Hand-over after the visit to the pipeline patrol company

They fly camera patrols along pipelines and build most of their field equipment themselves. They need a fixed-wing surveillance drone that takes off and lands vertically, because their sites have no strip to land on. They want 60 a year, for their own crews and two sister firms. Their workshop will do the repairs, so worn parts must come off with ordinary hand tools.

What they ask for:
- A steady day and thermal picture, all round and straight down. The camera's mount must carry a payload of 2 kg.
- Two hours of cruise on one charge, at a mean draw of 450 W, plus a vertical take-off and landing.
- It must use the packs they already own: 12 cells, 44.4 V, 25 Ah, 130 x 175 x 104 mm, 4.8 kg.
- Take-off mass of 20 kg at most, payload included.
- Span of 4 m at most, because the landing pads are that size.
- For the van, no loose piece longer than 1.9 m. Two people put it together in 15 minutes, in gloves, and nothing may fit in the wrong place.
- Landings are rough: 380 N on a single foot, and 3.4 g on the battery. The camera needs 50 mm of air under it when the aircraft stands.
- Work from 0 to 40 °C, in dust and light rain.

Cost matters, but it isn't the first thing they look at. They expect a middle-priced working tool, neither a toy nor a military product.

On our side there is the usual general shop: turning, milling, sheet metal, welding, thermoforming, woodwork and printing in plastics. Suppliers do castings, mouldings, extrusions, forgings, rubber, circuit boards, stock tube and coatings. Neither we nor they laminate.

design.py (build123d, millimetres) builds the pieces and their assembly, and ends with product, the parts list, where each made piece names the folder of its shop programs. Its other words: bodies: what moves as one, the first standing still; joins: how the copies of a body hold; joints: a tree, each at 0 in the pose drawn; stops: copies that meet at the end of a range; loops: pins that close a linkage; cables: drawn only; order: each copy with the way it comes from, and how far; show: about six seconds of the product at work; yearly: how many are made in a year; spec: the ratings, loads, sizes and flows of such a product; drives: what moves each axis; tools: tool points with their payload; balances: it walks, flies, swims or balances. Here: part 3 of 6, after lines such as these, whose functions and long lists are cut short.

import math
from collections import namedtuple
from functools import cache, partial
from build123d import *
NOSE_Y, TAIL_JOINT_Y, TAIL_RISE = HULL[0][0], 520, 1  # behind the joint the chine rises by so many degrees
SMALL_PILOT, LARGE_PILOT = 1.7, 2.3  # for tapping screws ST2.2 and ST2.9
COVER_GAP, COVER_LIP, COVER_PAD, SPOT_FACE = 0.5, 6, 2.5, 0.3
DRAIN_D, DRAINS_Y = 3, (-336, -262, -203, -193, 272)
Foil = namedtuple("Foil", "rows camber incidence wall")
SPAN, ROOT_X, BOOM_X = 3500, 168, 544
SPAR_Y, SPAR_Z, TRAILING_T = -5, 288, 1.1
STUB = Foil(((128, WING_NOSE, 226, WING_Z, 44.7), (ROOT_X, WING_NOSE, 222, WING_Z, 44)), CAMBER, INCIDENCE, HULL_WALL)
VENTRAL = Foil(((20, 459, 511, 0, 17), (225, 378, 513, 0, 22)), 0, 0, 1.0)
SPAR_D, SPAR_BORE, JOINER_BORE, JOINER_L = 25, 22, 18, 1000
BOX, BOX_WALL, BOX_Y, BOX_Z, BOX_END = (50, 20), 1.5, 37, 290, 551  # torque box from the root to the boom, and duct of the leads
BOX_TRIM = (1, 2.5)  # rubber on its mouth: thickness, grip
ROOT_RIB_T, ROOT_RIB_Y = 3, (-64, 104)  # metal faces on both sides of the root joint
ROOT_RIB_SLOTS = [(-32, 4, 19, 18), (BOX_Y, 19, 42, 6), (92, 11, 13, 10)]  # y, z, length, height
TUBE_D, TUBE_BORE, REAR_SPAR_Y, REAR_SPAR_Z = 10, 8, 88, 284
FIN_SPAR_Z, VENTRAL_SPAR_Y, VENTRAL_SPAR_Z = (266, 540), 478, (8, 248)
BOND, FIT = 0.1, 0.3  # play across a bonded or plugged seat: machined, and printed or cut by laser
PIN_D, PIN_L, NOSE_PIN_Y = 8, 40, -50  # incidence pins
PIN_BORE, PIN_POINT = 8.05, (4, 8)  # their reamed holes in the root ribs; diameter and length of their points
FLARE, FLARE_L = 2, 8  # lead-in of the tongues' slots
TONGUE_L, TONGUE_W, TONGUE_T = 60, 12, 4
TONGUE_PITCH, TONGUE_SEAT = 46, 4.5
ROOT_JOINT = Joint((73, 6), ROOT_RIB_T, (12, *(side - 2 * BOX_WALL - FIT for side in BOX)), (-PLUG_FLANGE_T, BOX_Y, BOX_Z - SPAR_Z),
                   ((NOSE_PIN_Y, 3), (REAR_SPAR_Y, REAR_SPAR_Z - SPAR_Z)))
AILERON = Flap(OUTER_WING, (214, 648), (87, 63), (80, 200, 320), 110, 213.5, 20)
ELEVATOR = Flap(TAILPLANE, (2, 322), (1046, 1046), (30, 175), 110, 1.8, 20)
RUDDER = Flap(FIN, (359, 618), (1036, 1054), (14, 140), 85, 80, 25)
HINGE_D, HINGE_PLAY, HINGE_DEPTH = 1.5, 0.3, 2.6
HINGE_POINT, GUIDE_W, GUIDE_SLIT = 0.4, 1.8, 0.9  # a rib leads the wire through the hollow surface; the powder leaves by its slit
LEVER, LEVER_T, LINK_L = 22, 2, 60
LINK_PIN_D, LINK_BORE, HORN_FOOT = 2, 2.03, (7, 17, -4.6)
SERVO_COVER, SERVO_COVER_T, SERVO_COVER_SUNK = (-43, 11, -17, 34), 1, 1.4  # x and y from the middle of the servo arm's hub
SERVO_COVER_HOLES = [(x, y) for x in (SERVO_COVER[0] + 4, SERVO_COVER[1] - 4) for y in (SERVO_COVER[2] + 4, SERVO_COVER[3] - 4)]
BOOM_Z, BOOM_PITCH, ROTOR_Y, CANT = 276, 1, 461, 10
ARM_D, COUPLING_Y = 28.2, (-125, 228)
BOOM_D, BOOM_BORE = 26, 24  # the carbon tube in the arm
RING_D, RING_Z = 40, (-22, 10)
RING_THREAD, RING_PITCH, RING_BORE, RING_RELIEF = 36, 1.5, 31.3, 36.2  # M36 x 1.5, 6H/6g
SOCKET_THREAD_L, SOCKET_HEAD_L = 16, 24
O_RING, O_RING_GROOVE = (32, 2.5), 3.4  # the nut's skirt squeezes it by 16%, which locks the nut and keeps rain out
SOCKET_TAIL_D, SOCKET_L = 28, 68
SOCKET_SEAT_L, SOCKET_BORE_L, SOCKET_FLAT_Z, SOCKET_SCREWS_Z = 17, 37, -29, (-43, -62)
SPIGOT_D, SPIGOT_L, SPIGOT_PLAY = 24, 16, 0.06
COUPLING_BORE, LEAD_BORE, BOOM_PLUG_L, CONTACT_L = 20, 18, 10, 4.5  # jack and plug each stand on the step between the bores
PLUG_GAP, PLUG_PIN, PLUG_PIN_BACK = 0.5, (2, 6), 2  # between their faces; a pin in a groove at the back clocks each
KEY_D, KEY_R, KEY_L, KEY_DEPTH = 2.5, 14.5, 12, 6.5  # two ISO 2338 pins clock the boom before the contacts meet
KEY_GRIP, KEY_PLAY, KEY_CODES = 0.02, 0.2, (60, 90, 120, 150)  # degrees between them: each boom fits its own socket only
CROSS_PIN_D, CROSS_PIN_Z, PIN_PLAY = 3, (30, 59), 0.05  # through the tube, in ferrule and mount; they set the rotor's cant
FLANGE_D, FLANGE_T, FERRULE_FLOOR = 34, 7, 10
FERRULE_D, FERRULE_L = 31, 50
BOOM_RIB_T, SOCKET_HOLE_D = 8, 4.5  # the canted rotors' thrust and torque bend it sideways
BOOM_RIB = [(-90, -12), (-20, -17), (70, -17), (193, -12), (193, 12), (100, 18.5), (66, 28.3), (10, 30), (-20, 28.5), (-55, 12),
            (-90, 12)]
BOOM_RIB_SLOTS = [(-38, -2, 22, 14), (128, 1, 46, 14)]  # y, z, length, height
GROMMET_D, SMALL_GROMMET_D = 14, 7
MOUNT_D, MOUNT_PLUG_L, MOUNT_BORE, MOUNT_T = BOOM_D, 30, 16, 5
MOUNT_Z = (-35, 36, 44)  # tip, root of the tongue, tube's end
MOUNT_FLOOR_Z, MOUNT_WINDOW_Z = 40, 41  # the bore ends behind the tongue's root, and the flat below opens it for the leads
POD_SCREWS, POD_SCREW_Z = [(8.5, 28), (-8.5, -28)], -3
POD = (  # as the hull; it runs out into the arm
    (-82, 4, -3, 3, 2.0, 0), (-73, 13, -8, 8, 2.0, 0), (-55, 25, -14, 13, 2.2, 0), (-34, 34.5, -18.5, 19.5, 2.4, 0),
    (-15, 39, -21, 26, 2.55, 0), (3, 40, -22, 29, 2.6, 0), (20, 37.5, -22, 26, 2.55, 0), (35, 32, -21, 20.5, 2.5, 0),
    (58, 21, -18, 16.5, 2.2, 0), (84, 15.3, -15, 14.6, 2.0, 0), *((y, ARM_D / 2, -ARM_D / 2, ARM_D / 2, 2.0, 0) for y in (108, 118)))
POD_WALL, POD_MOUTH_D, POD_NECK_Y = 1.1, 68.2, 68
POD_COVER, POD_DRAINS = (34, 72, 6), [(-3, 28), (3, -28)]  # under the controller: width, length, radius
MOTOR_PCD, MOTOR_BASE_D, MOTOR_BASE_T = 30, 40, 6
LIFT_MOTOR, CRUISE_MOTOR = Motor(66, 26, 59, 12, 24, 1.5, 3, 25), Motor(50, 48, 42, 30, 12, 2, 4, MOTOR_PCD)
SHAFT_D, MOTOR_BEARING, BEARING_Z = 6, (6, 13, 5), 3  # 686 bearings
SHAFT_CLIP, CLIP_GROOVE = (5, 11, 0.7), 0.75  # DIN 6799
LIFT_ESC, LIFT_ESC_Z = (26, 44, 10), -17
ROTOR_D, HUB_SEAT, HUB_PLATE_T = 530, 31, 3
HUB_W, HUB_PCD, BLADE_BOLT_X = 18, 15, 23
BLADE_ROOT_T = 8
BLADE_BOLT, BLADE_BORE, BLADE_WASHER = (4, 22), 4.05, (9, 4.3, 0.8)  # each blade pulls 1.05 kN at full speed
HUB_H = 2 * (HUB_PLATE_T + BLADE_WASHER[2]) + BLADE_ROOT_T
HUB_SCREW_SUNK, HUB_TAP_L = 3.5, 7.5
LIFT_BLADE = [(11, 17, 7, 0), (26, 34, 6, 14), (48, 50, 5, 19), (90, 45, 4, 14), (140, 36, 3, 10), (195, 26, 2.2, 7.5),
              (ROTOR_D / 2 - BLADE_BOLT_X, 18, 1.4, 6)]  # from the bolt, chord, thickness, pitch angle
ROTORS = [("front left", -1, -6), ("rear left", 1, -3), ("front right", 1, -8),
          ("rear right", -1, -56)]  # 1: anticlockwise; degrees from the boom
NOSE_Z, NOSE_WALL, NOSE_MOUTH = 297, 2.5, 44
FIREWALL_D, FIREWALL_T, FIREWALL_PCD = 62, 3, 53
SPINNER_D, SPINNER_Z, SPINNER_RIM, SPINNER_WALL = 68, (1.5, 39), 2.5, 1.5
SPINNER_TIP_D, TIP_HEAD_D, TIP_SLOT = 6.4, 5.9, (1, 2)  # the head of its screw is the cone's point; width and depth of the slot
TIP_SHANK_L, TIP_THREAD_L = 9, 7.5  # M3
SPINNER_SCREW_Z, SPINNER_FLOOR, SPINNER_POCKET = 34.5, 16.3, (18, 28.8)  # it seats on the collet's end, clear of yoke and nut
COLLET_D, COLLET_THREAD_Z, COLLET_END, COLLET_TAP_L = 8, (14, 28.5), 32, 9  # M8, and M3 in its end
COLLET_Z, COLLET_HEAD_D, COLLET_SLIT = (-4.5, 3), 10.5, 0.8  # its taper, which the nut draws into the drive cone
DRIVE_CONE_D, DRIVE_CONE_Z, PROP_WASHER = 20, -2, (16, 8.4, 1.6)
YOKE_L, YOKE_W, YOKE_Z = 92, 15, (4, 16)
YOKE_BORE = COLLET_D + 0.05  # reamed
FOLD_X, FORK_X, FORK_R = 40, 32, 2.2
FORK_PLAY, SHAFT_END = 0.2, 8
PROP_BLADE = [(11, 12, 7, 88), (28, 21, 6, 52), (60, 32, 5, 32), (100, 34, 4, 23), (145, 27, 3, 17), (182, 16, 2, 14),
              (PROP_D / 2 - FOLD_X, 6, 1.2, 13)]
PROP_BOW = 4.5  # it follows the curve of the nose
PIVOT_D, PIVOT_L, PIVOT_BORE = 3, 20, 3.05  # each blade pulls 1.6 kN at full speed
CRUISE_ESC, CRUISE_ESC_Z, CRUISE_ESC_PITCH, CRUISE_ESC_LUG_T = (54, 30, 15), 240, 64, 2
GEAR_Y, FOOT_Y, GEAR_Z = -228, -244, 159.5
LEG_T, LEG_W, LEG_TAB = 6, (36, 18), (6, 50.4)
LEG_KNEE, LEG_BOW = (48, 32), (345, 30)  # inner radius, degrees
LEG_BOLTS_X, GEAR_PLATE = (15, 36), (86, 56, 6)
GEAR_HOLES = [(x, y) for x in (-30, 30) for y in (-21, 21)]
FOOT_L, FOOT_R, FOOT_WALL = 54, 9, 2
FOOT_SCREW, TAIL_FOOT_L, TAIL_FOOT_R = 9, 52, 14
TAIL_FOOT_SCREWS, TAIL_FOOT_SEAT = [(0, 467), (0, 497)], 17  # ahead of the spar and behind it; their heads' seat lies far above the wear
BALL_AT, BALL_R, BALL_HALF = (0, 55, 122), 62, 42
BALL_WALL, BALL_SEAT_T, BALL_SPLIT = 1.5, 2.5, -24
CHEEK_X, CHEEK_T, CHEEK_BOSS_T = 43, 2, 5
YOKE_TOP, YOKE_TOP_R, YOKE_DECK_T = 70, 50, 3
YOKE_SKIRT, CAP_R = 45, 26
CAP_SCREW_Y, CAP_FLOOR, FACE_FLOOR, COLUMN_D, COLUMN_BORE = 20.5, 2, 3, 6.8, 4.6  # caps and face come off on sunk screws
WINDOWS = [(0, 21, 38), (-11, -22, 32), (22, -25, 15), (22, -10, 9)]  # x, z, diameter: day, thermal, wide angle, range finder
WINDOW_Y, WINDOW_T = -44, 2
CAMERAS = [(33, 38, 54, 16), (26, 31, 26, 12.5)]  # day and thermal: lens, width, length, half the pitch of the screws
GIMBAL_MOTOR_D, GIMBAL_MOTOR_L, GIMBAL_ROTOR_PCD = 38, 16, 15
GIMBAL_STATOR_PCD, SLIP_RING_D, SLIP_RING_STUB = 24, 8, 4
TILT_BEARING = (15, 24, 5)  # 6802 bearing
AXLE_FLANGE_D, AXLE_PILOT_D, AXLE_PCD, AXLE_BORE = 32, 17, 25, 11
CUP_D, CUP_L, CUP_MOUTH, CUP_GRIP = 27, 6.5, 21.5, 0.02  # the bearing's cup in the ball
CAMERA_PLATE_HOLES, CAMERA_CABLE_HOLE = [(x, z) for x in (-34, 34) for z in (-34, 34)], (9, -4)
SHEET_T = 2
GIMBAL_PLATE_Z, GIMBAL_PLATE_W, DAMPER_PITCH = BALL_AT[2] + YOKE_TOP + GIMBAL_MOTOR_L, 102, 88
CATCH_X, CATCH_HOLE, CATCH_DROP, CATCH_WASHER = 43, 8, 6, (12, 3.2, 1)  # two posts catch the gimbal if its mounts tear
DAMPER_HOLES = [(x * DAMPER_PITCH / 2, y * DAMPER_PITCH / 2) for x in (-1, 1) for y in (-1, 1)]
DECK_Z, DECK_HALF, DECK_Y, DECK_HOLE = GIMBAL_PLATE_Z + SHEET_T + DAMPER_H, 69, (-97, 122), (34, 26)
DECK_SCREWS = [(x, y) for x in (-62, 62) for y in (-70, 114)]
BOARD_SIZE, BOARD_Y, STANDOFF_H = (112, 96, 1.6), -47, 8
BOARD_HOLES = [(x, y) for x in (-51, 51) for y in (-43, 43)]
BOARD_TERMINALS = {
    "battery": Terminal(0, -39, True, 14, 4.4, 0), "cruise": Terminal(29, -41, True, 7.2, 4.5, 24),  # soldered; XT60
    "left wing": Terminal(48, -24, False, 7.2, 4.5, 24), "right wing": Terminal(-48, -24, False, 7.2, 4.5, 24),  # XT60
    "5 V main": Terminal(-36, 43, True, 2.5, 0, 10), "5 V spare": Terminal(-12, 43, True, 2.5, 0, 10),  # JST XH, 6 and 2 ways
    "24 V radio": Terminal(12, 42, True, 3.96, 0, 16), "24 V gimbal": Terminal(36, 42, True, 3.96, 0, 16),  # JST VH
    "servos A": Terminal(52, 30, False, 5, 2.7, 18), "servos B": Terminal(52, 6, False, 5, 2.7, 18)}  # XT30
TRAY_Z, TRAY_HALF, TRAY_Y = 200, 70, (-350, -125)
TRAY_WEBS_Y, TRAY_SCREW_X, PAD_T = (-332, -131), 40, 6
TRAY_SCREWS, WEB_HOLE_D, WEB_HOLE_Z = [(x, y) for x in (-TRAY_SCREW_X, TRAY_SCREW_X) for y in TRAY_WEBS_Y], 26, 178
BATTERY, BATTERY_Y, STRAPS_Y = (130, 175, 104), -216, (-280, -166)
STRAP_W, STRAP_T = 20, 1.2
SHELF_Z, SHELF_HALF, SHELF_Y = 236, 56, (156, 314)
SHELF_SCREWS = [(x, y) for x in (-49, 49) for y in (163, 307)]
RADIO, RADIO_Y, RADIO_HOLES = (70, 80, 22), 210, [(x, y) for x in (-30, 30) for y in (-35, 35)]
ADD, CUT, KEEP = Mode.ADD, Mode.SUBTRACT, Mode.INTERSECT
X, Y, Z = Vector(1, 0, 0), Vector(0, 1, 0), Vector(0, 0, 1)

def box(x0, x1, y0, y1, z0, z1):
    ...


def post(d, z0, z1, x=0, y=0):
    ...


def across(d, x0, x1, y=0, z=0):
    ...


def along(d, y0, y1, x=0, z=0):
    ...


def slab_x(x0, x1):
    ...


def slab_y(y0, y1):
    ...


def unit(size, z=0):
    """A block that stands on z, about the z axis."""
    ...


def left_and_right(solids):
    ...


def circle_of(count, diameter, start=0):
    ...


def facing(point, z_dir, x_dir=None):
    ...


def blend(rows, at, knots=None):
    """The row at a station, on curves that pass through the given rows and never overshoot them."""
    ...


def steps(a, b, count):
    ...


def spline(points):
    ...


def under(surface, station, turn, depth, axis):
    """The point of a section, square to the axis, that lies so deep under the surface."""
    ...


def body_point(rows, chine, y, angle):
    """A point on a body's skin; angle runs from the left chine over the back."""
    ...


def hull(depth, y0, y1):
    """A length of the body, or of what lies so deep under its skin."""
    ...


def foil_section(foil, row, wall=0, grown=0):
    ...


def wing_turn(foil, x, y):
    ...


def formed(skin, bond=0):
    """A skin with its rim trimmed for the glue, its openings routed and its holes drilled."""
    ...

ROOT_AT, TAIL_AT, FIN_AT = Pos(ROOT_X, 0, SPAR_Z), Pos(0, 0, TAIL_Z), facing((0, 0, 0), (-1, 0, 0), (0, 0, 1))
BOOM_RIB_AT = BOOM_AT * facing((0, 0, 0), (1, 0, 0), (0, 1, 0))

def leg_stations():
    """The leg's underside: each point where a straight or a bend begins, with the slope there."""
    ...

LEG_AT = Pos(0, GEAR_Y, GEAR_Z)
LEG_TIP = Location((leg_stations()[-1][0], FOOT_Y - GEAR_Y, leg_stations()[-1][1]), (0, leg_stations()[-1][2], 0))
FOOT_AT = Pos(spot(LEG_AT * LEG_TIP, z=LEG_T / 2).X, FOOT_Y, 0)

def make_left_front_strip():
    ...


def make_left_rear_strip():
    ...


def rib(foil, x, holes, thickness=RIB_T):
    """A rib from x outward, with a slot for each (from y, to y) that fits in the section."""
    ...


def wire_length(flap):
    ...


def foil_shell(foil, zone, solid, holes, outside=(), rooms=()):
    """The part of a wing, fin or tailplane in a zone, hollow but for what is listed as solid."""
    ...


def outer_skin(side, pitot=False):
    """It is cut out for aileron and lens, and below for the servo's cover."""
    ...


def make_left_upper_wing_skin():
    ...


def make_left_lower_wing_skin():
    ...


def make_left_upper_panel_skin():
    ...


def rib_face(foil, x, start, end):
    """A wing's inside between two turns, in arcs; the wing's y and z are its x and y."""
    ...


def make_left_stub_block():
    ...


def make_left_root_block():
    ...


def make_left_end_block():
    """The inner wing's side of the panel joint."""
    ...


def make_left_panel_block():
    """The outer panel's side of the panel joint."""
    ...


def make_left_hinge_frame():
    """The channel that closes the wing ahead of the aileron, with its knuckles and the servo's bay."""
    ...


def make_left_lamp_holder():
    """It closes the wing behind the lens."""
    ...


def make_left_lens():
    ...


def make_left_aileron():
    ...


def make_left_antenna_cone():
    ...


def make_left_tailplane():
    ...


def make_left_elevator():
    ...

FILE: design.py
def make_ventral_fin():
    """It is the third leg, too."""
    foot, top = VENTRAL.rows[0][0], VENTRAL.rows[1][0]
    solid = [slab_x(0, foot + 8), rib(VENTRAL, 110, [(440, 468)]), rib(VENTRAL, 185, [(420, 465)])]
    holes = [across(TUBE_D + FIT, 0, top + 1, VENTRAL_SPAR_Y), FIN_AT.inverse() * hull(-BOND, VENTRAL.rows[1][1] - 10, TAIL_JOINT_Y - 1),
             *(across(LARGE_PILOT, 0, foot + 7, y) for _, y in TAIL_FOOT_SCREWS)]
    return foil_shell(VENTRAL, slab_x(0, SPAN), solid, holes)


def mirrored(part):
    with BuildPart() as other:
        add(part)
        mirror(about=Plane.YZ, mode=Mode.REPLACE)
    return other.part


def make_right_front_strip():
    return mirrored(make_left_front_strip())

def make_right_rear_strip():
    return mirrored(make_left_rear_strip())


def make_right_upper_wing_skin():
    return mirrored(make_left_upper_wing_skin())


def make_right_lower_wing_skin():
    return mirrored(make_left_lower_wing_skin())


def make_right_upper_panel_skin():
    return mirrored(make_left_upper_panel_skin())


def make_right_lower_panel_skin():
    return mirrored(formed(outer_skin(-1)))


def make_right_stub_block():
    return mirrored(make_left_stub_block())


def make_right_root_block():
    return mirrored(make_left_root_block())


def make_right_end_block():
    return mirrored(make_left_end_block())


def make_right_panel_block():
    return mirrored(make_left_panel_block())


def make_right_hinge_frame():
    return mirrored(make_left_hinge_frame())


def make_right_lamp_holder():
    return mirrored(make_left_lamp_holder())


def make_right_lens():
    return mirrored(make_left_lens())


def make_right_aileron():
    return mirrored(make_left_aileron())


def make_right_antenna_cone():
    return mirrored(make_left_antenna_cone())


def make_right_tailplane():
    return mirrored(make_left_tailplane())


def make_right_elevator():
    return mirrored(make_left_elevator())


# ================================================================ turned pieces, each along its z axis
def turned(*profile):
    """Adds the solid of revolution of an outline (radius, z) to the part being built."""
    with BuildSketch(Plane.XZ) as outline:
        Polygon(*profile, align=None)
    revolve(outline.sketch, Axis.Z)


EDGE = 0.5  # lead-in and broken edges
PLUG_SEAT_Z, JACK_SEAT_Z = BOOM_PLUG_L - SOCKET_SEAT_L, -SOCKET_SEAT_L - PLUG_GAP - BOOM_PLUG_L


def socket_outline():
    lead = RING_PITCH * 0.75
    return [(RING_THREAD / 2 - lead, 0), (RING_THREAD / 2, -lead), (RING_THREAD / 2, -SOCKET_HEAD_L),
            (SOCKET_TAIL_D / 2, -SOCKET_HEAD_L), (SOCKET_TAIL_D / 2, -SOCKET_L + EDGE), (SOCKET_TAIL_D / 2 - EDGE, -SOCKET_L)]


def socket_bore():
    return [(SPIGOT_D / 2 + EDGE, 0), (SPIGOT_D / 2, -EDGE), (SPIGOT_D / 2, -SOCKET_SEAT_L), (COUPLING_BORE / 2, -SOCKET_SEAT_L),
            (COUPLING_BORE / 2, JACK_SEAT_Z), (LEAD_BORE / 2, JACK_SEAT_Z), (LEAD_BORE / 2, -SOCKET_BORE_L)]


def key_places(codes):
    """The key, which lies inboard, and the second pin of each code."""
    return [circle_of(1, 2 * KEY_R, 180 + angle)[0] for angle in (0, *codes)]


def plug_pin_place(z, outside):
    """The pin that clocks jack or plug: from the outside of the wall toward the axis."""
    return Pos(-outside / 2 + 0.1, 0, z) * Rot(0, 90, 0)


@cache
def make_boom_socket():
    with BuildPart() as socket:
        turned(*socket_outline(), (0, -SOCKET_L), (0, -SOCKET_BORE_L), *socket_bore()[::-1])
        with BuildSketch(Plane.XY.offset(-SOCKET_THREAD_L)):
            Circle(RING_THREAD)
            Circle(O_RING[0] / 2, mode=CUT)
        extrude(amount=-O_RING_GROOVE, mode=CUT)
        add(box(-BOOM_RIB_T / 2, SOCKET_TAIL_D, -SOCKET_TAIL_D, SOCKET_TAIL_D, -SOCKET_L, SOCKET_FLAT_Z), mode=CUT)
        with Locations(*(Plane.YZ * Pos(0, z) for z in SOCKET_SCREWS_Z)):
            Hole(4 / 2)  # M4
        add([*(post(KEY_D - KEY_GRIP, -KEY_DEPTH, 0, x, y) for x, y in key_places(KEY_CODES)),
             across(PLUG_PIN[0] + PIN_PLAY, -SOCKET_TAIL_D, 0, 0, JACK_SEAT_Z + PLUG_PIN_BACK)], mode=CUT)
    return socket.part


def ferrule_outline():
    spigot = (SPIGOT_D - SPIGOT_PLAY) / 2
    return [(spigot - 1, -SPIGOT_L), (spigot, -SPIGOT_L + 1), (spigot, 0), (FLANGE_D / 2, 0), (FLANGE_D / 2, FLANGE_T),
            (FERRULE_D / 2, FLANGE_T), (FERRULE_D / 2, FERRULE_L - EDGE), (FERRULE_D / 2 - EDGE, FERRULE_L)]


def ferrule_bore():
    seat = (BOOM_D + BOND) / 2
    return [(seat + 0.3, FERRULE_L), (seat, FERRULE_L - 0.3), (seat, FERRULE_FLOOR), (LEAD_BORE / 2, FERRULE_FLOOR),
            (LEAD_BORE / 2, PLUG_SEAT_Z), (COUPLING_BORE / 2, PLUG_SEAT_Z), (COUPLING_BORE / 2, -SPIGOT_L)]


def cant_turn(corner):
    """From a boom's key to its cross pins, which lie parallel to the motor's seat."""
    return Rot(0, 0, ROTORS[corner][1] * CANT)


def ferrule(corner):
    with BuildPart() as sleeve:
        turned(*ferrule_outline(), *ferrule_bore())
        add([*(post(KEY_D + KEY_PLAY, 0, KEY_L - KEY_DEPTH + EDGE, x, y) for x, y in key_places([KEY_CODES[corner]])),
             across(PLUG_PIN[0] + PIN_PLAY, -SPIGOT_D, 0, 0, PLUG_SEAT_Z - PLUG_PIN_BACK),
             cant_turn(corner) * across(CROSS_PIN_D + PIN_PLAY, -FERRULE_D, FERRULE_D, 0, CROSS_PIN_Z[0])], mode=CUT)
    return sleeve.part


def make_front_left_ferrule():
    return ferrule(0)


def make_rear_left_ferrule():
    return ferrule(1)


def make_front_right_ferrule():
    return ferrule(2)


def make_rear_right_ferrule():
    return ferrule(3)


def ring_nut_outline():
    return [(RING_D / 2 - EDGE, RING_Z[0]), (RING_D / 2, RING_Z[0] + EDGE), (RING_D / 2, RING_Z[1] - 1), (RING_D / 2 - 1, RING_Z[1])]


def ring_nut_skirt():
    """The plain bore that slides over the O-ring, from the mouth to the thread."""
    return [(RING_RELIEF / 2 + EDGE, RING_Z[0]), (RING_RELIEF / 2, RING_Z[0] + 1), (RING_RELIEF / 2, 1 - SOCKET_THREAD_L)]


@cache
def make_ring_nut():
    with BuildPart() as nut:
        turned(*ring_nut_outline(), (RING_BORE / 2, RING_Z[1]), (RING_BORE / 2, FLANGE_T), (RING_RELIEF / 2, FLANGE_T),
               (RING_RELIEF / 2, 0),
               (RING_THREAD / 2, 0), (RING_THREAD / 2, 1 - SOCKET_THREAD_L), *ring_nut_skirt()[::-1])
    return nut.part


def mount_outline():
    tip, _, shoulder = MOUNT_Z
    plug = (BOOM_BORE - BOND) / 2
    return [(plug - 1, shoulder + MOUNT_PLUG_L), (plug, shoulder + MOUNT_PLUG_L - 1), (plug, shoulder), (MOUNT_D / 2, shoulder),
            (MOUNT_D / 2, tip)]


@cache
def make_motor_mount():
    """A plug for the boom with a tongue for the motor, which stands on its face y = -MOUNT_T."""
    tip, root, shoulder = MOUNT_Z
    with BuildPart() as mount:
        turned(*mount_outline(), (0, tip), (0, MOUNT_FLOOR_Z), (MOUNT_BORE / 2, MOUNT_FLOOR_Z), (MOUNT_BORE / 2, shoulder + MOUNT_PLUG_L))
        add([box(-MOUNT_D, MOUNT_D, -MOUNT_D, -MOUNT_T, tip, root), box(-MOUNT_D, MOUNT_D, 0, MOUNT_D, tip, MOUNT_WINDOW_Z)], mode=CUT)
        with Locations(Plane.XZ):
            with PolarLocations(LIFT_MOTOR.pcd / 2, 4, 45):
                Hole(3.4 / 2)
            with Locations(*POD_SCREWS):
                Hole(3 / 2)  # M3
            Hole(12 / 2)
        add(across(CROSS_PIN_D + PIN_PLAY, -MOUNT_D, MOUNT_D, 0, CROSS_PIN_Z[1]), mode=CUT)
    return mount.part


SPINNER_SLOPE = (SPINNER_D - SPINNER_TIP_D) / 2 / (SPINNER_Z[1] - SPINNER_Z[0] - SPINNER_RIM)


def spinner_radius(z):
    return SPINNER_TIP_D / 2 + (SPINNER_Z[1] - z) * SPINNER_SLOPE


def spinner_outline():
    base, tip = SPINNER_Z
    return [(SPINNER_TIP_D / 2, tip), (SPINNER_D / 2, base + SPINNER_RIM), (SPINNER_D / 2, base)]


def spinner_bore():
    rim = SPINNER_Z[0] + SPINNER_RIM
    return [(SPINNER_D / 2 - SPINNER_WALL, SPINNER_Z[0]), (SPINNER_D / 2 - SPINNER_WALL, rim - 0.5),
            (round(spinner_radius(SPINNER_FLOOR) - 2, 1), SPINNER_FLOOR)]


def make_spinner():
    with BuildPart() as spinner:
        turned(*spinner_outline()[::-1], (0, SPINNER_Z[1]), (0, SPINNER_FLOOR), *spinner_bore()[::-1])
        add([post(SPINNER_POCKET[0], 0, SPINNER_POCKET[1]), post(SHAFT_D + 0.05, 0, COLLET_END), post(3.4, 0, SPINNER_Z[1]),
             post(TIP_HEAD_D + BOND, SPINNER_SCREW_Z, SPINNER_Z[1]), unit((YOKE_L, YOKE_W + 0.4, SPINNER_FLOOR))], mode=CUT)
    return spinner.part


def tip_head():
    """From the point, which carries on the spinner's cone, to the face that bears."""
    height = lambda radius: round(SPINNER_Z[1] - SPINNER_SCREW_Z + (SPINNER_TIP_D / 2 - radius) / SPINNER_SLOPE, 2)
    return [(0.2, height(0.2)), (TIP_HEAD_D / 2, height(TIP_HEAD_D / 2)), (TIP_HEAD_D / 2, 0)]


def tip_shank():
    return [(1.5 - EDGE, -TIP_SHANK_L), (1.5, EDGE - TIP_SHANK_L), (1.5, 0)]


def make_spinner_screw():
    width, depth = TIP_SLOT
    point = tip_head()[0][1]
    with BuildPart() as screw:
        turned((0, -TIP_SHANK_L), *tip_shank(), *tip_head()[::-1], (0, point))
        with BuildSketch(Plane.XY.offset(point)):
            Rectangle(2 * TIP_HEAD_D, width)
        extrude(amount=-depth, mode=CUT)
    return screw.part


def make_propeller_yoke():
    fork = BLADE_ROOT_T + FORK_PLAY
    with BuildPart() as yoke:
        with BuildSketch(Plane.XY.offset(YOKE_Z[0])):
            RectangleRounded(YOKE_L, YOKE_W, 1)
            with GridLocations(2 * FORK_X + 30, 1, 2, 1):
                RectangleRounded(30, fork, FORK_R, mode=CUT)
            Circle(YOKE_BORE / 2, mode=CUT)
        extrude(amount=YOKE_Z[1] - YOKE_Z[0])
        z = sum(YOKE_Z) / 2
        add([along(PIVOT_BORE, -YOKE_W, YOKE_W, x, z) for x in (-FOLD_X, FOLD_X)], mode=CUT)  # reamed for the pivots
    return yoke.part


def axle_outline():
    """From the flange's back, through the cheek, into the bearing."""
    shoulder = SHEET_T + CHEEK_BOSS_T + CHEEK_X - BALL_HALF
    seat, end = TILT_BEARING[0] / 2 - 0.01, shoulder + TILT_BEARING[2]
    return [(seat - EDGE, end), (seat, end - EDGE), (seat, shoulder), (AXLE_PILOT_D / 2, shoulder), (AXLE_PILOT_D / 2, SHEET_T),
            (AXLE_FLANGE_D / 2, SHEET_T), (AXLE_FLANGE_D / 2, 0)]


def make_tilt_axle():
    with BuildPart() as axle:
        turned(*axle_outline(), (AXLE_BORE / 2, 0), (AXLE_BORE / 2, axle_outline()[0][1]))
        with PolarLocations(AXLE_PCD / 2, 3):
            Hole(2.5 / 2)
    return axle.part


def cup_bore():
    seat, width = (TILT_BEARING[1] - CUP_GRIP) / 2, TILT_BEARING[2]
    return [(seat + 0.3, 0), (seat, 0.3), (seat, width), (CUP_MOUTH / 2, width), (CUP_MOUTH / 2, CUP_L)]


def cup_outline():
    return [(CUP_D / 2, 0), (CUP_D / 2, CUP_L - EDGE), (CUP_D / 2 - EDGE, CUP_L)]


def make_bearing_cup():
    with BuildPart() as cup:
        turned(*cup_outline(), *cup_bore()[::-1])
    return cup.part


def hinge_wire(flap):
    with BuildPart() as wire:
        with BuildSketch():
            Circle(HINGE_D / 2)
        extrude(amount=wire_length(flap))
        chamfer(wire.edges().filter_by(GeomType.CIRCLE), HINGE_POINT)
    return wire.part


def make_aileron_wire():
    return hinge_wire(AILERON)


def make_elevator_wire():
    return hinge_wire(ELEVATOR)


def make_rudder_wire():
    return hinge_wire(RUDDER)


# ================================================================ pieces cut from sheet, each flat in its xy plane
def holes(diameter, places):
    """Cuts round holes from the sketch being built."""
    with Locations(*places):
        Circle(diameter / 2, mode=CUT)


@cache
def make_boom_rib():
    """It carries both booms' sockets, hangs on both spars and twists the torque box."""
    *spars, window = [BOOM_RIB_AT.inverse() * Pos(BOOM_X, y, z) for y, z in ((SPAR_Y, SPAR_Z), (REAR_SPAR_Y, REAR_SPAR_Z), (BOX_Y, BOX_Z))]
    with BuildPart() as plate:
        with BuildSketch() as outline:
            Polygon(*BOOM_RIB, align=None)
            fillet(outline.vertices(), 3)
            for place, d in zip(spars, (SPAR_D, TUBE_D)):
                holes(d + FIT, [(place.position.X, place.position.Y)])
            holes(SOCKET_HOLE_D, [(y + side * z, 0) for y, side in zip(COUPLING_Y, (-1, 1)) for z in SOCKET_SCREWS_Z])
            with Locations((window.position.X, window.position.Y)):
                RectangleRounded(BOX[0] + FIT, BOX[1] + FIT, BOX_WALL + EDGE, rotation=BOOM_PITCH, mode=CUT)
            for y, z, length, height in BOOM_RIB_SLOTS:
                with Locations((y, z)):
                    SlotOverall(length, height, mode=CUT)
        extrude(amount=BOOM_RIB_T / 2, both=True)
    return plate.part


@cache
def make_root_rib():
    """One is bonded to the wing's spar and torque box, and its twin to the body; two pins hand the torque over."""
    with BuildPart() as plate:
        with BuildSketch():
            add(Pos(0, -SPAR_Z) * rib_face(STUB, ROOT_X, *(wing_turn(STUB, ROOT_X, y) for y in ROOT_RIB_Y)))
            holes(SPAR_D + FIT, [(SPAR_Y, 0)])
            holes(PIN_BORE, ROOT_JOINT.pins)
            with Locations((BOX_Y, BOX_Z - SPAR_Z)):
                RectangleRounded(BOX[0] + FIT, BOX[1] + FIT, BOX_WALL + EDGE, mode=CUT)
            with Locations((ROOT_JOINT.tongue[0], ROOT_JOINT.tongue[1] + FIT / 2)):
                RectangleRounded(TONGUE_W + FIT + FLARE, TONGUE_T + FIT + 2 * FLARE, 1, mode=CUT)
            for y, z, length, height in ROOT_RIB_SLOTS:
                with Locations((y, z)):
                    SlotOverall(length, height, mode=CUT)
        extrude(amount=ROOT_RIB_T / 2, both=True)
    return plate.part


def make_firewall():
    with BuildPart() as plate:
        with BuildSketch():
            Circle(FIREWALL_D / 2)
            holes(MOTOR_BEARING[1], [(0, 0)])
            holes(4.5, circle_of(4, MOTOR_PCD, 45))
            holes(6, circle_of(4, MOTOR_PCD))
            holes(3, circle_of(4, FIREWALL_PCD, 45))  # M3
        extrude(amount=FIREWALL_T)
    return plate.part


@cache
def make_lock_tongue():
    with BuildPart() as plate:
        with BuildSketch():
            SlotOverall(TONGUE_L, TONGUE_W)
            holes(4, [(-TONGUE_PITCH / 2, 0), (TONGUE_PITCH / 2, 0)])  # M4
        extrude(amount=TONGUE_T / 2, both=True)
    return plate.part


def make_gear_plate():
    with BuildPart() as plate:
        with BuildSketch():
            RectangleRounded(*GEAR_PLATE[:2], 10)
            holes(5, [(side * x, 0) for x in LEG_BOLTS_X for side in (-1, 1)])  # M5
            holes(4, GEAR_HOLES)  # M4
        extrude(amount=GEAR_PLATE[2])
    return plate.part


def make_battery_tray():
    (y0, y1), slot_x = TRAY_Y, (BATTERY[0] + SHEET_T) / 2
    with BuildPart() as plate:
        with BuildSketch() as outline:
            side = [(TRAY_SCREW_X + 8, y0), (TRAY_HALF, y0 + 45), (TRAY_HALF, y1 - 22), (TRAY_SCREW_X + 8, y1)]
            Polygon(*side, *((-x, y) for x, y in side[::-1]), align=None)
            fillet(outline.vertices(), 6)
            holes(3.2, TRAY_SCREWS)
            with Locations(*((x, y) for x in (-slot_x, slot_x) for y in STRAPS_Y)):
                SlotOverall(STRAP_W + SHEET_T + 0.4, SHEET_T, rotation=90, mode=CUT)
            with Locations((0, sum(STRAPS_Y) / 2)), GridLocations(54, 1, 2, 1):
                RectangleRounded(44, 58, 8, mode=CUT)
        extrude(amount=SHEET_T)
    return plate.part


def make_battery_pad():
    with BuildPart() as pad:
        with BuildSketch():
            RectangleRounded(BATTERY[0] - 8, 160, 8)
            RectangleRounded(BATTERY[0] - 32, 60, 8, mode=CUT)
        extrude(amount=PAD_T)
    return pad.part


def make_deck():
    """It carries the power board and the flight controller, cools the servo supplies, and the gimbal hangs under it."""
    with BuildPart() as plate:
        with BuildSketch():
            with Locations((0, sum(DECK_Y) / 2)):
                RectangleRounded(2 * DECK_HALF, DECK_Y[1] - DECK_Y[0], 6)
            holes(3.2, DECK_SCREWS)
            holes(3.4, [(x, BALL_AT[1] + y) for x, y in DAMPER_HOLES])
            holes(4.2, [*((x, BOARD_Y + y) for x, y in BOARD_HOLES), (-CATCH_X, BALL_AT[1]), (CATCH_X, BALL_AT[1])])  # clinched standoffs
            holes(GROMMET_D, [DECK_HOLE])
            with Locations((0, BOARD_Y)), GridLocations(52, 1, 2, 1):
                RectangleRounded(42, 66, 8, mode=CUT)
        extrude(amount=SHEET_T)
    return plate.part


def make_gimbal_plate():
    with BuildPart() as plate:
        with BuildSketch():
            RectangleRounded(GIMBAL_PLATE_W, GIMBAL_PLATE_W, 7)
            holes(3.4, DAMPER_HOLES)
            holes(2.7, circle_of(3, GIMBAL_STATOR_PCD))
            holes(SLIP_RING_D + 1, [(0, 0)])
            holes(CATCH_HOLE, [(-CATCH_X, 0), (CATCH_X, 0)])
            with GridLocations(56, 1, 2, 1):
                RectangleRounded(14, 60, 6, mode=CUT)
        extrude(amount=SHEET_T)
    return plate.part


def make_radio_shelf():
    with BuildPart() as plate:
        with BuildSketch():
            with Locations((0, sum(SHELF_Y) / 2)):
                RectangleRounded(2 * SHELF_HALF, SHELF_Y[1] - SHELF_Y[0], 6)
            holes(3.2, SHELF_SCREWS)
            holes(3.4, [(x, RADIO_Y + y) for x, y in RADIO_HOLES])
            with Locations((0, RADIO_Y)):
                RectangleRounded(44, 54, 8, mode=CUT)
        extrude(amount=SHEET_T)
    return plate.part


def camera_screws():
    return [(x + side * half, z + side * half * (1 if x == 0 else -1)) for (x, z, _), (*_, half) in zip(WINDOWS, CAMERAS)
            for side in (-1, 1)]


def make_camera_plate():
    with BuildPart() as plate:
        with BuildSketch() as outline:
            Circle(math.sqrt((BALL_R - BALL_WALL) ** 2 - BALL_SPLIT ** 2) // 1 - 1)
            Rectangle(2 * (BALL_HALF - BALL_WALL - 1), 2 * BALL_R, mode=KEEP)
            fillet(outline.vertices(), 3)
            for (x, z, _), (lens, *_) in zip(WINDOWS, CAMERAS):
                holes(lens + 0.4, [(x, z)])
            holes(2.7, camera_screws())
            holes(2.5, CAMERA_PLATE_HOLES)
            holes(SMALL_GROMMET_D, [CAMERA_CABLE_HOLE])
        extrude(amount=SHEET_T)
    return plate.part


@cache
def make_servo_cover():
    x0, x1, y0, y1 = SERVO_COVER
    with BuildPart() as plate:
        with BuildSketch():
            with Locations(((x0 + x1) / 2, (y0 + y1) / 2)):
                RectangleRounded(x1 - x0, y1 - y0, 4)
            holes(2.5, SERVO_COVER_HOLES)
            SlotOverall(19, LEVER_T + 2, rotation=90, mode=CUT)
        extrude(amount=SERVO_COVER_T / 2, both=True)
    return plate.part


@cache
def make_horn():
    """The hinge wire lies at its origin."""
    y0, y1, z = HORN_FOOT
    with BuildPart() as plate:
        with BuildSketch() as outline:
            Polygon((y0, z), (y0, -13), (-3.2, -LEVER + 1.2), (-3.2, -LEVER - 3.2), (3, -LEVER - 3.2), (y1, -12), (y1, z), align=None)
            fillet(outline.vertices().filter_by(lambda v: v.Y < z), 2)
            holes(LINK_BORE, [(0, -LEVER)])
        extrude(amount=LEVER_T / 2, both=True)
    return plate.part


def pole_place(name, pole):
    """The plus (-1) or minus (1) pad of a terminal on the power board, or its middle."""
    x, y, along_x, pitch, _, _ = BOARD_TERMINALS[name]
    return x + pole * pitch / 2 * along_x, y + pole * pitch / 2 * (not along_x)


def make_power_board():
    with BuildPart() as board:
        with BuildSketch():
            RectangleRounded(*BOARD_SIZE[:2], 3)
            holes(3.2, BOARD_HOLES)
            for name, terminal_ in BOARD_TERMINALS.items():
                if terminal_.hole:
                    holes(terminal_.hole, [pole_place(name, pole) for pole in (-1, 1)])
        extrude(amount=BOARD_SIZE[2])
    return board.part


# ================================================================ landing gear
def leg_edges():
    """The leg's front and rear edge (y) where the bow begins, and at the foot."""
    return [(-LEG_W[0] / 2, LEG_W[0] / 2), (FOOT_Y - GEAR_Y - LEG_W[1] / 2, FOOT_Y - GEAR_Y + LEG_W[1] / 2)]


@cache
def make_left_leg():
    stations = leg_stations()
    faces = [[(x + t * math.sin(math.radians(a)), z + t * math.cos(math.radians(a))) for x, z, a in stations] for t in (0, LEG_T)]
    (x, z, slope), tip = stations[3], stations[-1]
    chord = Plane((x, 0, z), x_dir=(tip[0] - x, 0, tip[1] - z), z_dir=(z - tip[1], 0, tip[0] - x))
    length = math.hypot(tip[0] - x, tip[1] - z)
    with BuildPart() as leg:
        with BuildSketch(Plane.XZ):
            with BuildLine():
                for points, t in zip(faces, (0, LEG_T)):
                    for a, b, bend in zip(points, points[1:], (None, LEG_KNEE, None, LEG_BOW, None)):
                        RadiusArc(a, b, bend[0] + t) if bend else Line(a, b)
                Line(faces[0][0], faces[1][0])
                Line(faces[0][-1], faces[1][-1])
            make_face()
        extrude(amount=LEG_W[0], both=True)
        with BuildSketch(chord):
            top, foot = leg_edges()
            past = [f + (f - t) * 0.1 for t, f in zip(top, foot)]
            Polygon((-100, top[0]), (0, top[0]), (1.1 * length, past[0]), (1.1 * length, past[1]), (0, top[1]), (-100, top[1]), align=None)
        extrude(amount=80, both=True, mode=KEEP)
        add([*(post(5.5, -1, LEG_T + 1, x) for x in LEG_BOLTS_X), LEG_TIP * post(3, -1, LEG_T + 1, -FOOT_SCREW)],
            mode=CUT)  # M3 for the foot
    return leg.part


def make_right_leg():
    return mirrored(make_left_leg())


def pebble(length, radius, z):
    with BuildPart() as body:
        with BuildSketch(Plane.XY.offset(z)):
            Ellipse(radius, length / 2)
            split(bisect_by=Plane.YZ)
        revolve(axis=Axis((0, 0, z), (0, 1, 0)))
        add(box(-50, 50, -50, 50, 0, 50), mode=KEEP)
    return body.part


@cache
def make_foot():
    tip = FOOT_AT.inverse() * LEG_AT * LEG_TIP
    with BuildPart() as foot:
        add(pebble(FOOT_L, FOOT_R, FOOT_R - 2))
        with BuildSketch(Plane(tip * facing((-2, 0, LEG_T / 2), (-1, 0, 0), (0, 1, 0)))):
            RectangleRounded(LEG_W[1] + 9, LEG_T + 5, 3)
        extrude(amount=FOOT_SCREW + 3)
        add([tip * box(-30, 0, -LEG_W[1] / 2 - 2.2, LEG_W[1] / 2 + 2.2, -FIT, LEG_T), tip * post(3.4, -1.5, 20, -FOOT_SCREW),
             tip * post(6.2, LEG_T + FOOT_WALL, 20, -FOOT_SCREW)], mode=CUT)
    return foot.part


def make_tail_foot():
    with BuildPart() as foot:
        add(Pos(0, sum(VENTRAL.rows[0][1:3]) / 2, 0) * pebble(TAIL_FOOT_L, TAIL_FOOT_R, TAIL_FOOT_R - 1))
        add([box(-50, 50, 400, 600, VENTRAL.rows[0][0], 50), post(TUBE_D + FIT, VENTRAL_SPAR_Z[0], 50, 0, VENTRAL_SPAR_Y),
             *(post(d, -1, z, *place) for place in TAIL_FOOT_SCREWS for d, z in ((3.2, 30), (6.2, TAIL_FOOT_SEAT)))], mode=CUT)
    return foot.part


# ================================================================ motor pods
def pod_section(y, depth=0):
    skin = partial(body_point, POD, 0)
    return Wire([spline([under(skin, y, angle, depth, Y) for angle in steps(start, start + 180, 12)]) for start in (0, 180)])


@cache
def pod_body(wall=0):
    return Solid.make_loft([pod_section(y, wall) for y in steps(POD[0][0] + 6 * wall, POD_NECK_Y if wall else POD[-1][0], 24)])


def pod_cover_zone(grown):
    width, length, radius = POD_COVER
    with BuildPart() as zone:
        with BuildSketch():
            RectangleRounded(width + 2 * grown, length + 2 * grown, radius + grown)
        extrude(amount=-40)
    return zone.part


@cache
def arm(coupling_y):
    """The pod and the sleeve into which it flows: one shell, bonded over the boom's tube as far as the ferrule."""
    neck, end = POD[-1][0], ROTOR_Y - abs(coupling_y) - FERRULE_L
    with BuildPart() as shell:
        add(pod_body())
        extrude(pod_body().faces().sort_by(Axis.Y)[-1], end - neck, dir=Y)
        add(pod_body(POD_WALL), mode=CUT)
        add([post(POD_MOUTH_D, MOUNT_T, 50), along(BOOM_D + FIT, MOUNT_Z[2], end + 1), pod_cover_zone(COVER_GAP / 2)], mode=CUT)
    return shell.part


def make_front_arm():
    return arm(COUPLING_Y[0])


def make_rear_arm():
    return arm(COUPLING_Y[1])


@cache
def make_pod_cover():
    """It carries the controller, whose fins stand out through it, and hangs under the motor's mount."""
    width, length, _ = LIFT_ESC
    with BuildPart() as cover:
        add(pod_body() & pod_cover_zone(-COVER_GAP / 2))
        add(pod_body(POD_WALL) - [unit((width + 3, length + 3, 10), LIFT_ESC_Z - 10), *(post(8.4, -30, 1, x, y) for x, y in POD_SCREWS)],
            mode=CUT)
        add([unit((width - 4, length - 4, 20), -30), *(post(DRAIN_D, -30, -5, x, y) for x, y in POD_DRAINS),
             *(post(d, -30, z, x, y) for x, y in POD_SCREWS for d, z in ((3.4, 1), (6.2, POD_SCREW_Z)))], mode=CUT)
    return cover.part


# ================================================================ gimbal shells
def yoke_body(wall=0):
    top = YOKE_TOP - YOKE_DECK_T * bool(wall)
    with BuildPart() as body:
        with BuildSketch(Plane.XZ):
            with BuildLine():
                CenterArc((0, 0), BALL_R - wall, -90, 90)
                TangentArc((BALL_R - wall, 0), (YOKE_TOP_R - wall * 0.5, top), tangent=(0, 1))
                Polyline((YOKE_TOP_R - wall * 0.5, top), (0, top), (0, wall - BALL_R))
            make_face()
        revolve(axis=Axis.Z)
    return Rot(0, 0, 90) * body.part

def make_gimbal_yoke():
    boss_x = CHEEK_X + CHEEK_BOSS_T
    bosses = [across(AXLE_FLANGE_D + 3, CHEEK_X, boss_x), *(across(COLUMN_D, CHEEK_X, boss_x, y) for y in (-CAP_SCREW_Y, CAP_SCREW_Y))]
    with BuildPart() as yoke:
        add(yoke_body())
        add(yoke_body(BALL_WALL) - left_and_right([slab_x(CHEEK_X, CHEEK_X + CHEEK_T), *bosses]), mode=CUT)
        add([box(-CHEEK_X, CHEEK_X, -100, 100, -100, YOKE_SKIRT), *left_and_right([across(2 * CAP_R, CHEEK_X + CHEEK_T, 100) - bosses])],
            mode=CUT)
        add([across(SMALL_PILOT, -boss_x, boss_x, y) for y in (-CAP_SCREW_Y, CAP_SCREW_Y)], mode=CUT)
        add([post(SLIP_RING_STUB + FIT, 50, 80), *(post(2.7, 50, 80, x, y) for x, y in circle_of(3, GIMBAL_ROTOR_PCD, 60)),
             across(SLIP_RING_D + 5, 0, boss_x), *(across(2.7, 0, boss_x, y, z) for y, z in circle_of(3, GIMBAL_STATOR_PCD, -90)),
             across(6, 30, CHEEK_X + CHEEK_T + 1, 0, 52),
             across(AXLE_PILOT_D + FIT, -boss_x, 0), *(across(SMALL_PILOT, -boss_x, 0, y, z) for y, z in circle_of(3, AXLE_PCD, 90))],
             mode=CUT)
    return yoke.part


@cache
def make_cheek_cap():
    boss_x, screws = CHEEK_X + CHEEK_BOSS_T, (-CAP_SCREW_Y, CAP_SCREW_Y)
    with BuildPart() as cap:
        add(yoke_body() & across(2 * CAP_R - 2 * FIT, CHEEK_X + CHEEK_T + FIT, 100))
        add((yoke_body(BALL_WALL) & across(2 * CAP_R - 3, 0, 100)) - [across(COLUMN_D, boss_x, 100, y) for y in screws], mode=CUT)
        add([across(d, x, 100, y) for y in screws for d, x in ((2.5, 0), (COLUMN_BORE, boss_x + CAP_FLOOR))], mode=CUT)
        add(box(0, CHEEK_X + 11, -3, 3, CAP_R - 4, CAP_R + 1), mode=CUT)
    return cap.part


def ball_body(wall=0):
    return Rot(0, 90, 0) * Rot(0, 0, 90) * Solid.make_sphere(BALL_R - wall) & slab_x(wall - BALL_HALF, BALL_HALF - wall)


def make_camera_ball():
    motor_x, plate_y = CHEEK_X - GIMBAL_MOTOR_L, BALL_SPLIT + SHEET_T
    solid = [across(GIMBAL_MOTOR_D + 5, motor_x - BALL_SEAT_T, 50), across(CUP_D + 5, -50, CUP_L + BALL_WALL - BALL_HALF),
             *(box(*sorted((x * 0.9, x * 1.3)), plate_y, plate_y + 7, z - 3, z + 3) for x, z in CAMERA_PLATE_HOLES)]
    with BuildPart() as ball:
        add(ball_body() & slab_y(BALL_SPLIT, 100))
        add(ball_body(BALL_WALL) - solid, mode=CUT)
        add([across(GIMBAL_MOTOR_D + 2, motor_x, 50), across(SLIP_RING_STUB + FIT, 0, 50),
             *(across(2.7, 0, 50, y, z) for y, z in circle_of(3, GIMBAL_ROTOR_PCD, -30)),
             across(CUP_D + FIT, -50, CUP_L - BALL_HALF), across(CUP_MOUTH, -50, 0),
             *(along(SMALL_PILOT, plate_y - 1, plate_y + 8, x, z) for x, z in CAMERA_PLATE_HOLES)], mode=CUT)
    return ball.part


def make_camera_face():
    with BuildPart() as face:
        add(ball_body() & slab_y(-100, BALL_SPLIT))
        add(ball_body(BALL_WALL) - [along(d + 2.6, -100, WINDOW_Y + 1.2, x, z)
                                    for x, z, d in WINDOWS] - [along(COLUMN_D, -100, BALL_SPLIT, x, z) for x, z in CAMERA_PLATE_HOLES],
                                    mode=CUT)
        add([along(d, -100, y, x, z) for x, z in CAMERA_PLATE_HOLES for d, y in ((2.5, 0), (COLUMN_BORE, BALL_SPLIT - FACE_FLOOR))],
            mode=CUT)
        add([along(d + grown, -100, y, x, z) for x, z, d in WINDOWS for grown, y in ((FIT, WINDOW_Y), (-2.4, WINDOW_Y + 2))], mode=CUT)
    return face.part


# ================================================================ bought pieces, to their outer sizes
@cache
def make_tube(d, bore, length, lead_in=0):
    with BuildPart() as tube:
        with BuildSketch():
            Circle(d / 2)
            if bore:
                Circle(bore / 2, mode=CUT)
        extrude(amount=length)
        if lead_in:
            chamfer(tube.edges().filter_by(GeomType.CIRCLE).group_by(SortBy.RADIUS)[-1], lead_in)
    return tube.part


@cache
def make_boom(length):
    """The cross pins' holes are drilled in line."""
    with BuildPart() as boom:
        add(make_tube(BOOM_D, BOOM_BORE, length))
        add([across(CROSS_PIN_D + PIN_PLAY, -BOOM_D, BOOM_D, 0, z)
             for z in (CROSS_PIN_Z[0] - FERRULE_FLOOR, length - CROSS_PIN_Z[1] + MOUNT_Z[2])], mode=CUT)
    return boom.part


def box_section(outside=0, inside=0):
    """Draws the torque box's wall, thickened each way, in the sketch being built."""
    RectangleRounded(BOX[0] + 2 * outside, BOX[1] + 2 * outside, BOX_WALL + EDGE + outside)
    RectangleRounded(*(side - 2 * (BOX_WALL + inside) for side in BOX), EDGE, mode=CUT)


@cache
def make_torque_box():
    with BuildPart() as tube:
        with BuildSketch() as wall:
            box_section()
        extrude(wall.sketch, BOX_END - ROOT_X)
    return tube.part


@cache
def make_box_trim():
    thickness, grip = BOX_TRIM
    with BuildPart() as trim:
        with BuildSketch(Plane.XY.offset(-grip)) as outline:
            box_section(thickness, thickness)
        extrude(outline.sketch, grip + thickness)
        with BuildSketch() as wall:
            box_section()
        extrude(wall.sketch, -grip, mode=CUT)
    return trim.part


@cache
def make_screw(kind, d, length):
    head_d, head_h, top_d = {"ISO4762": (1.5 * d + 1, d, 1.4 * d + 0.8), "ISO7380": (1.9 * d, 0.55 * d, 0.8 * d),
                             "TAPPING": (1.9 * d, 0.83 * d, 1.25 * d)}[kind]
    rim = {"ISO4762": 0.9, "ISO7380": 0.3, "TAPPING": 0.58}[kind] * head_h
    point_d, point_l = (0.2 * d, 0.8 * d) if kind == "TAPPING" else (0.76 * d, 0.12 * d)
    with BuildPart() as screw:
        turned((0, -length), (point_d / 2, -length), (d / 2, point_l - length), (d / 2, 0), (head_d / 2, 0), (head_d / 2, rim),
               (top_d / 2, head_h), (0, head_h))
        with BuildSketch(Plane.XY.offset(head_h)):
            RegularPolygon((0.4 if kind == "ISO4762" else 0.31) * d, 6, major_radius=False)
        extrude(amount=-0.55 * head_h, mode=CUT)
    return screw.part


@cache
def make_hexagon_screw(d, length, flats, height):
    with BuildPart() as screw:
        with BuildSketch():
            RegularPolygon(flats / 2, 6, major_radius=False)
        extrude(amount=height)
        add(post(d, -length, 0))
    return screw.part


@cache
def make_dowel(d, length):
    with BuildPart() as pin:
        turned((0, 0), (0.4 * d, 0), (d / 2, 0.1 * d), (d / 2, length - 0.1 * d), (0.4 * d, length), (0, length))
    return pin.part


@cache
def make_incidence_pin():
    r, (tip, point) = (PIN_D - BOND / 2) / 2, PIN_POINT
    with BuildPart() as pin:
        turned((0, 0), (tip / 2, 0), (r, point), (r, PIN_L - EDGE), (r - EDGE, PIN_L), (0, PIN_L))
    return pin.part


def make_block(size, radius=2, taps=(), sockets=()):
    """A cased unit that stands on z = 0, with tapped holes (d, x, y, depth) in its underside and the recesses of its sockets."""
    with BuildPart() as case:
        with BuildSketch():
            RectangleRounded(size[0], size[1], radius)
        extrude(amount=size[2])
        if taps or sockets:
            add([*(post(d, 0, depth, x, y) for d, x, y, depth in taps), *sockets], mode=CUT)
    return case.part


def bearing_heights(motor):
    return BEARING_Z, motor.length - 4 - MOTOR_BEARING[2]


@cache
def make_stator(motor):
    """Base, bearing tube and laminated teeth; the base's face is z = 0."""
    (low, high), (_, seat, width) = bearing_heights(motor), MOTOR_BEARING
    with BuildPart() as stator:
        turned((seat / 2, 0), (MOTOR_BASE_D / 2, 0), (MOTOR_BASE_D / 2, MOTOR_BASE_T), (9, MOTOR_BASE_T), (9, high + width),
               (seat / 2, high + width), (seat / 2, high),
               (seat / 2 - 1, high), (seat / 2 - 1, low + width), (seat / 2, low + width))
        add([*(post(motor.screw, 0, MOTOR_BASE_T, x, y) for x, y in circle_of(4, motor.pcd, 45)), *(post(6, 0, MOTOR_BASE_T, x, y)
                for x, y in circle_of(4, MOTOR_PCD))], mode=CUT)
        with BuildSketch(Plane.XY.offset(MOTOR_BASE_T + 2 * motor.end_turns)):
            Circle(motor.stack_d / 2 - 9)
            Circle(8, mode=CUT)
            with PolarLocations(motor.stack_d / 2 - 5.1, motor.slots):
                Rectangle(10, 2.4)
        extrude(amount=motor.stack)
    return stator.part


@cache
def make_winding(motor):
    """One coil round each tooth, on the ring of their leads."""
    z = MOTOR_BASE_T + 2 * motor.end_turns
    with BuildPart() as winding:
        with BuildSketch(Plane.XY.offset(z - motor.end_turns)):
            Circle(motor.stack_d / 2 - 1.5)
            Circle(motor.stack_d / 2 - 8.5, mode=CUT)
        extrude(amount=motor.stack + 2 * motor.end_turns)
        with BuildSketch(Plane.XY.offset(z)):
            with PolarLocations(motor.stack_d / 2 - 5, motor.slots):
                Rectangle(12, 2.4)
        extrude(amount=motor.stack, mode=CUT)
        with BuildSketch(Plane.XY.offset(z - 1)):
            with PolarLocations(motor.stack_d / 2 - 5, motor.slots, 180 / motor.slots):
                Rectangle(12, 0.8)
        extrude(amount=motor.stack + 4, mode=CUT)
    return winding.part


def bell(motor, shaft_from):
    """Adds the magnet bell with its vents, and its shaft with the groove for the clip."""
    top, magnets = motor.length, motor.stack_d / 2 + 0.4
    turned((0, shaft_from), (SHAFT_D / 2, shaft_from), (SHAFT_D / 2, BEARING_Z - CLIP_GROOVE), (2.5, BEARING_Z - CLIP_GROOVE),
           (2.5, BEARING_Z), (SHAFT_D / 2, BEARING_Z), (SHAFT_D / 2, top - 4),
           (4, top - 4), (4, top - 3), (magnets, top - 3), (magnets, MOTOR_BASE_T + 1), (motor.d / 2, MOTOR_BASE_T + 1),
           (motor.d / 2, top - 2), (motor.d / 2 - 2, top), (0, top))
    add([post(motor.d / 6.5, top - 4, top, x, y) for x, y in circle_of(6, motor.d * 0.6, 30)], mode=CUT)


@cache
def make_lift_bell():
    with BuildPart() as rotor:
        bell(LIFT_MOTOR, 0.5)
        add([post(22, LIFT_MOTOR.length, HUB_SEAT), post(SHAFT_D, HUB_SEAT, HUB_SEAT + 3)])
        add([post(3, HUB_SEAT - HUB_TAP_L, HUB_SEAT, x, y) for x, y in circle_of(2, HUB_PCD)], mode=CUT)
    return rotor.part


CRUISE_BASE_Z = -NOSE_WALL - FIREWALL_T  # ahead of the nose, as the spinner's and yoke's sizes are


def make_cruise_bell():
    with BuildPart() as rotor:
        bell(CRUISE_MOTOR, CRUISE_BASE_Z - SHAFT_END)
    return rotor.part


def collet_radius(z):
    (z0, z1), head = COLLET_Z, COLLET_HEAD_D / 2
    return head + (COLLET_D / 2 - head) * (z - z0) / (z1 - z0)


def make_collet():
    """It stops on the shaft's end; its four jaws close on the shaft."""
    (z0, z1), thread_end = COLLET_Z, COLLET_THREAD_Z[1]
    with BuildPart() as collet:
        turned((SHAFT_D / 2, z0), (COLLET_HEAD_D / 2, z0), (COLLET_D / 2, z1), (COLLET_D / 2, thread_end), (SHAFT_D / 2, thread_end),
               (SHAFT_D / 2, COLLET_END), (0, COLLET_END), (0, SHAFT_END), (SHAFT_D / 2, SHAFT_END))
        add(post(3, COLLET_END - COLLET_TAP_L, COLLET_END), mode=CUT)
        with BuildSketch(Plane.XY.offset(z0)):
            Rectangle(DRIVE_CONE_D, COLLET_SLIT)
            Rectangle(COLLET_SLIT, DRIVE_CONE_D)
        extrude(amount=SHAFT_END - 1 - z0, mode=CUT)
    return collet.part


def make_drive_cone():
    neck, face = COLLET_D / 2 + 0.1, YOKE_Z[0]
    with BuildPart() as cone:
        turned((collet_radius(DRIVE_CONE_Z), DRIVE_CONE_Z), (DRIVE_CONE_D / 2 - 3, DRIVE_CONE_Z), (DRIVE_CONE_D / 2, face - 2),
               (DRIVE_CONE_D / 2, face), (neck, face), (neck, COLLET_Z[1]), (collet_radius(COLLET_Z[1] - 1), COLLET_Z[1] - 1))
    return cone.part


@cache
def make_bearing_ring(sizes, outer):
    bore, d, width = sizes
    race = bore + 0.32 * (d - bore)
    return make_tube(d, race + 0.1, width) if outer else make_tube(race, bore, width)


@cache
def make_clip(groove, outside, thickness):
    with BuildPart() as clip:
        with BuildSketch():
            Circle(outside / 2)
            Circle(groove / 2, mode=CUT)
            Polygon((0, -0.4 * groove), (outside, -0.75 * groove), (outside, 0.75 * groove), (0, 0.4 * groove), align=None, mode=CUT)
        extrude(amount=thickness)
    return clip.part


@cache
def make_rotor_hub():
    with BuildPart() as hub:
        with BuildSketch():
            SlotCenterToCenter(2 * BLADE_BOLT_X, HUB_W)
        extrude(amount=HUB_H)
        add([*left_and_right([box(12, 50, -20, 20, HUB_PLATE_T, HUB_H - HUB_PLATE_T), post(BLADE_BORE, 0, HUB_H, BLADE_BOLT_X),
                              post(3.2, 0, HUB_H, HUB_PCD / 2), post(6, HUB_H - HUB_SCREW_SUNK, HUB_H, HUB_PCD / 2)]),
             post(SHAFT_D + 0.03, 0, HUB_H)], mode=CUT)
    return hub.part


def blade(rows, bow=0):
    """A blade along x that turns clockwise seen from +z, and is bowed that way."""
    def section(share):
        x, chord, thick, pitch = blend(rows, knots[0] + share * (knots[-1] - knots[0]), knots)
        nose = -0.25 * chord - 3 * min(1, chord / 12)
        return (Location((0, 0, bow * math.sin(math.pi * share)), (-pitch, 0, 0))
                * foil_section(Foil((), 0.04 * chord / thick, 0, 0), (x, nose, nose + chord, 0, thick)))

    knots = [math.sqrt(r[0]) for r in rows]
    return Solid.make_loft([section(share) for share in steps(0, 1, 10)])


@cache
def make_lift_blade(hand):
    with BuildPart() as piece:
        with BuildSketch():
            Circle(HUB_W / 2)
            Rectangle(LIFT_BLADE[0][0] + 2, HUB_W - 2, align=(Align.MIN, Align.CENTER))
            Circle(BLADE_BORE / 2, mode=CUT)
        extrude(amount=BLADE_ROOT_T / 2, both=True)
        add(blade(LIFT_BLADE))
        if hand > 0:
            mirror(about=Plane.XZ, mode=Mode.REPLACE)
    return piece.part


@cache
def make_folding_blade():
    """Its heel meets the floor of the yoke's fork when it is open; it folds freely."""
    heel = FORK_X - FOLD_X
    with BuildPart() as piece:
        with BuildSketch(Plane.XZ):
            Circle(6)
            Rectangle(PROP_BLADE[0][0] + 2, 12, align=(Align.MIN, Align.CENTER))
        extrude(amount=BLADE_ROOT_T / 2, both=True)
        with BuildSketch(Plane.XZ):
            Polygon((0, 0), (0, 5.5), (heel, 5.5), (heel + 1, 2.5), align=None)
        extrude(amount=BLADE_ROOT_T / 2 - FORK_R - 0.1, both=True)
        add(blade(PROP_BLADE, PROP_BOW).mirror(Plane.XZ))
        add(along(PIVOT_BORE, -BLADE_ROOT_T, BLADE_ROOT_T), mode=CUT)
    return piece.part


@cache
def make_lift_controller():
    width, length, height = LIFT_ESC
    with BuildPart() as esc:
        add(make_block(LIFT_ESC))
        with BuildSketch():
            with GridLocations(3.8, 1, 6, 1):
                Rectangle(1.4, length - 6)
        extrude(amount=-4)
    return esc.part


def make_cruise_controller():
    width, height, depth = CRUISE_ESC
    with BuildPart() as esc:
        with BuildSketch():
            SlotCenterToCenter(CRUISE_ESC_PITCH, 9)
            holes(3.2, [(x * CRUISE_ESC_PITCH / 2, 0) for x in (-1, 1)])
        extrude(amount=CRUISE_ESC_LUG_T)
        add(make_block(CRUISE_ESC))
        with BuildSketch(Plane.XY.offset(depth)):
            with GridLocations(5, 1, 10, 1):
                Rectangle(3, height)
        extrude(amount=-4, mode=CUT)
    return esc.part
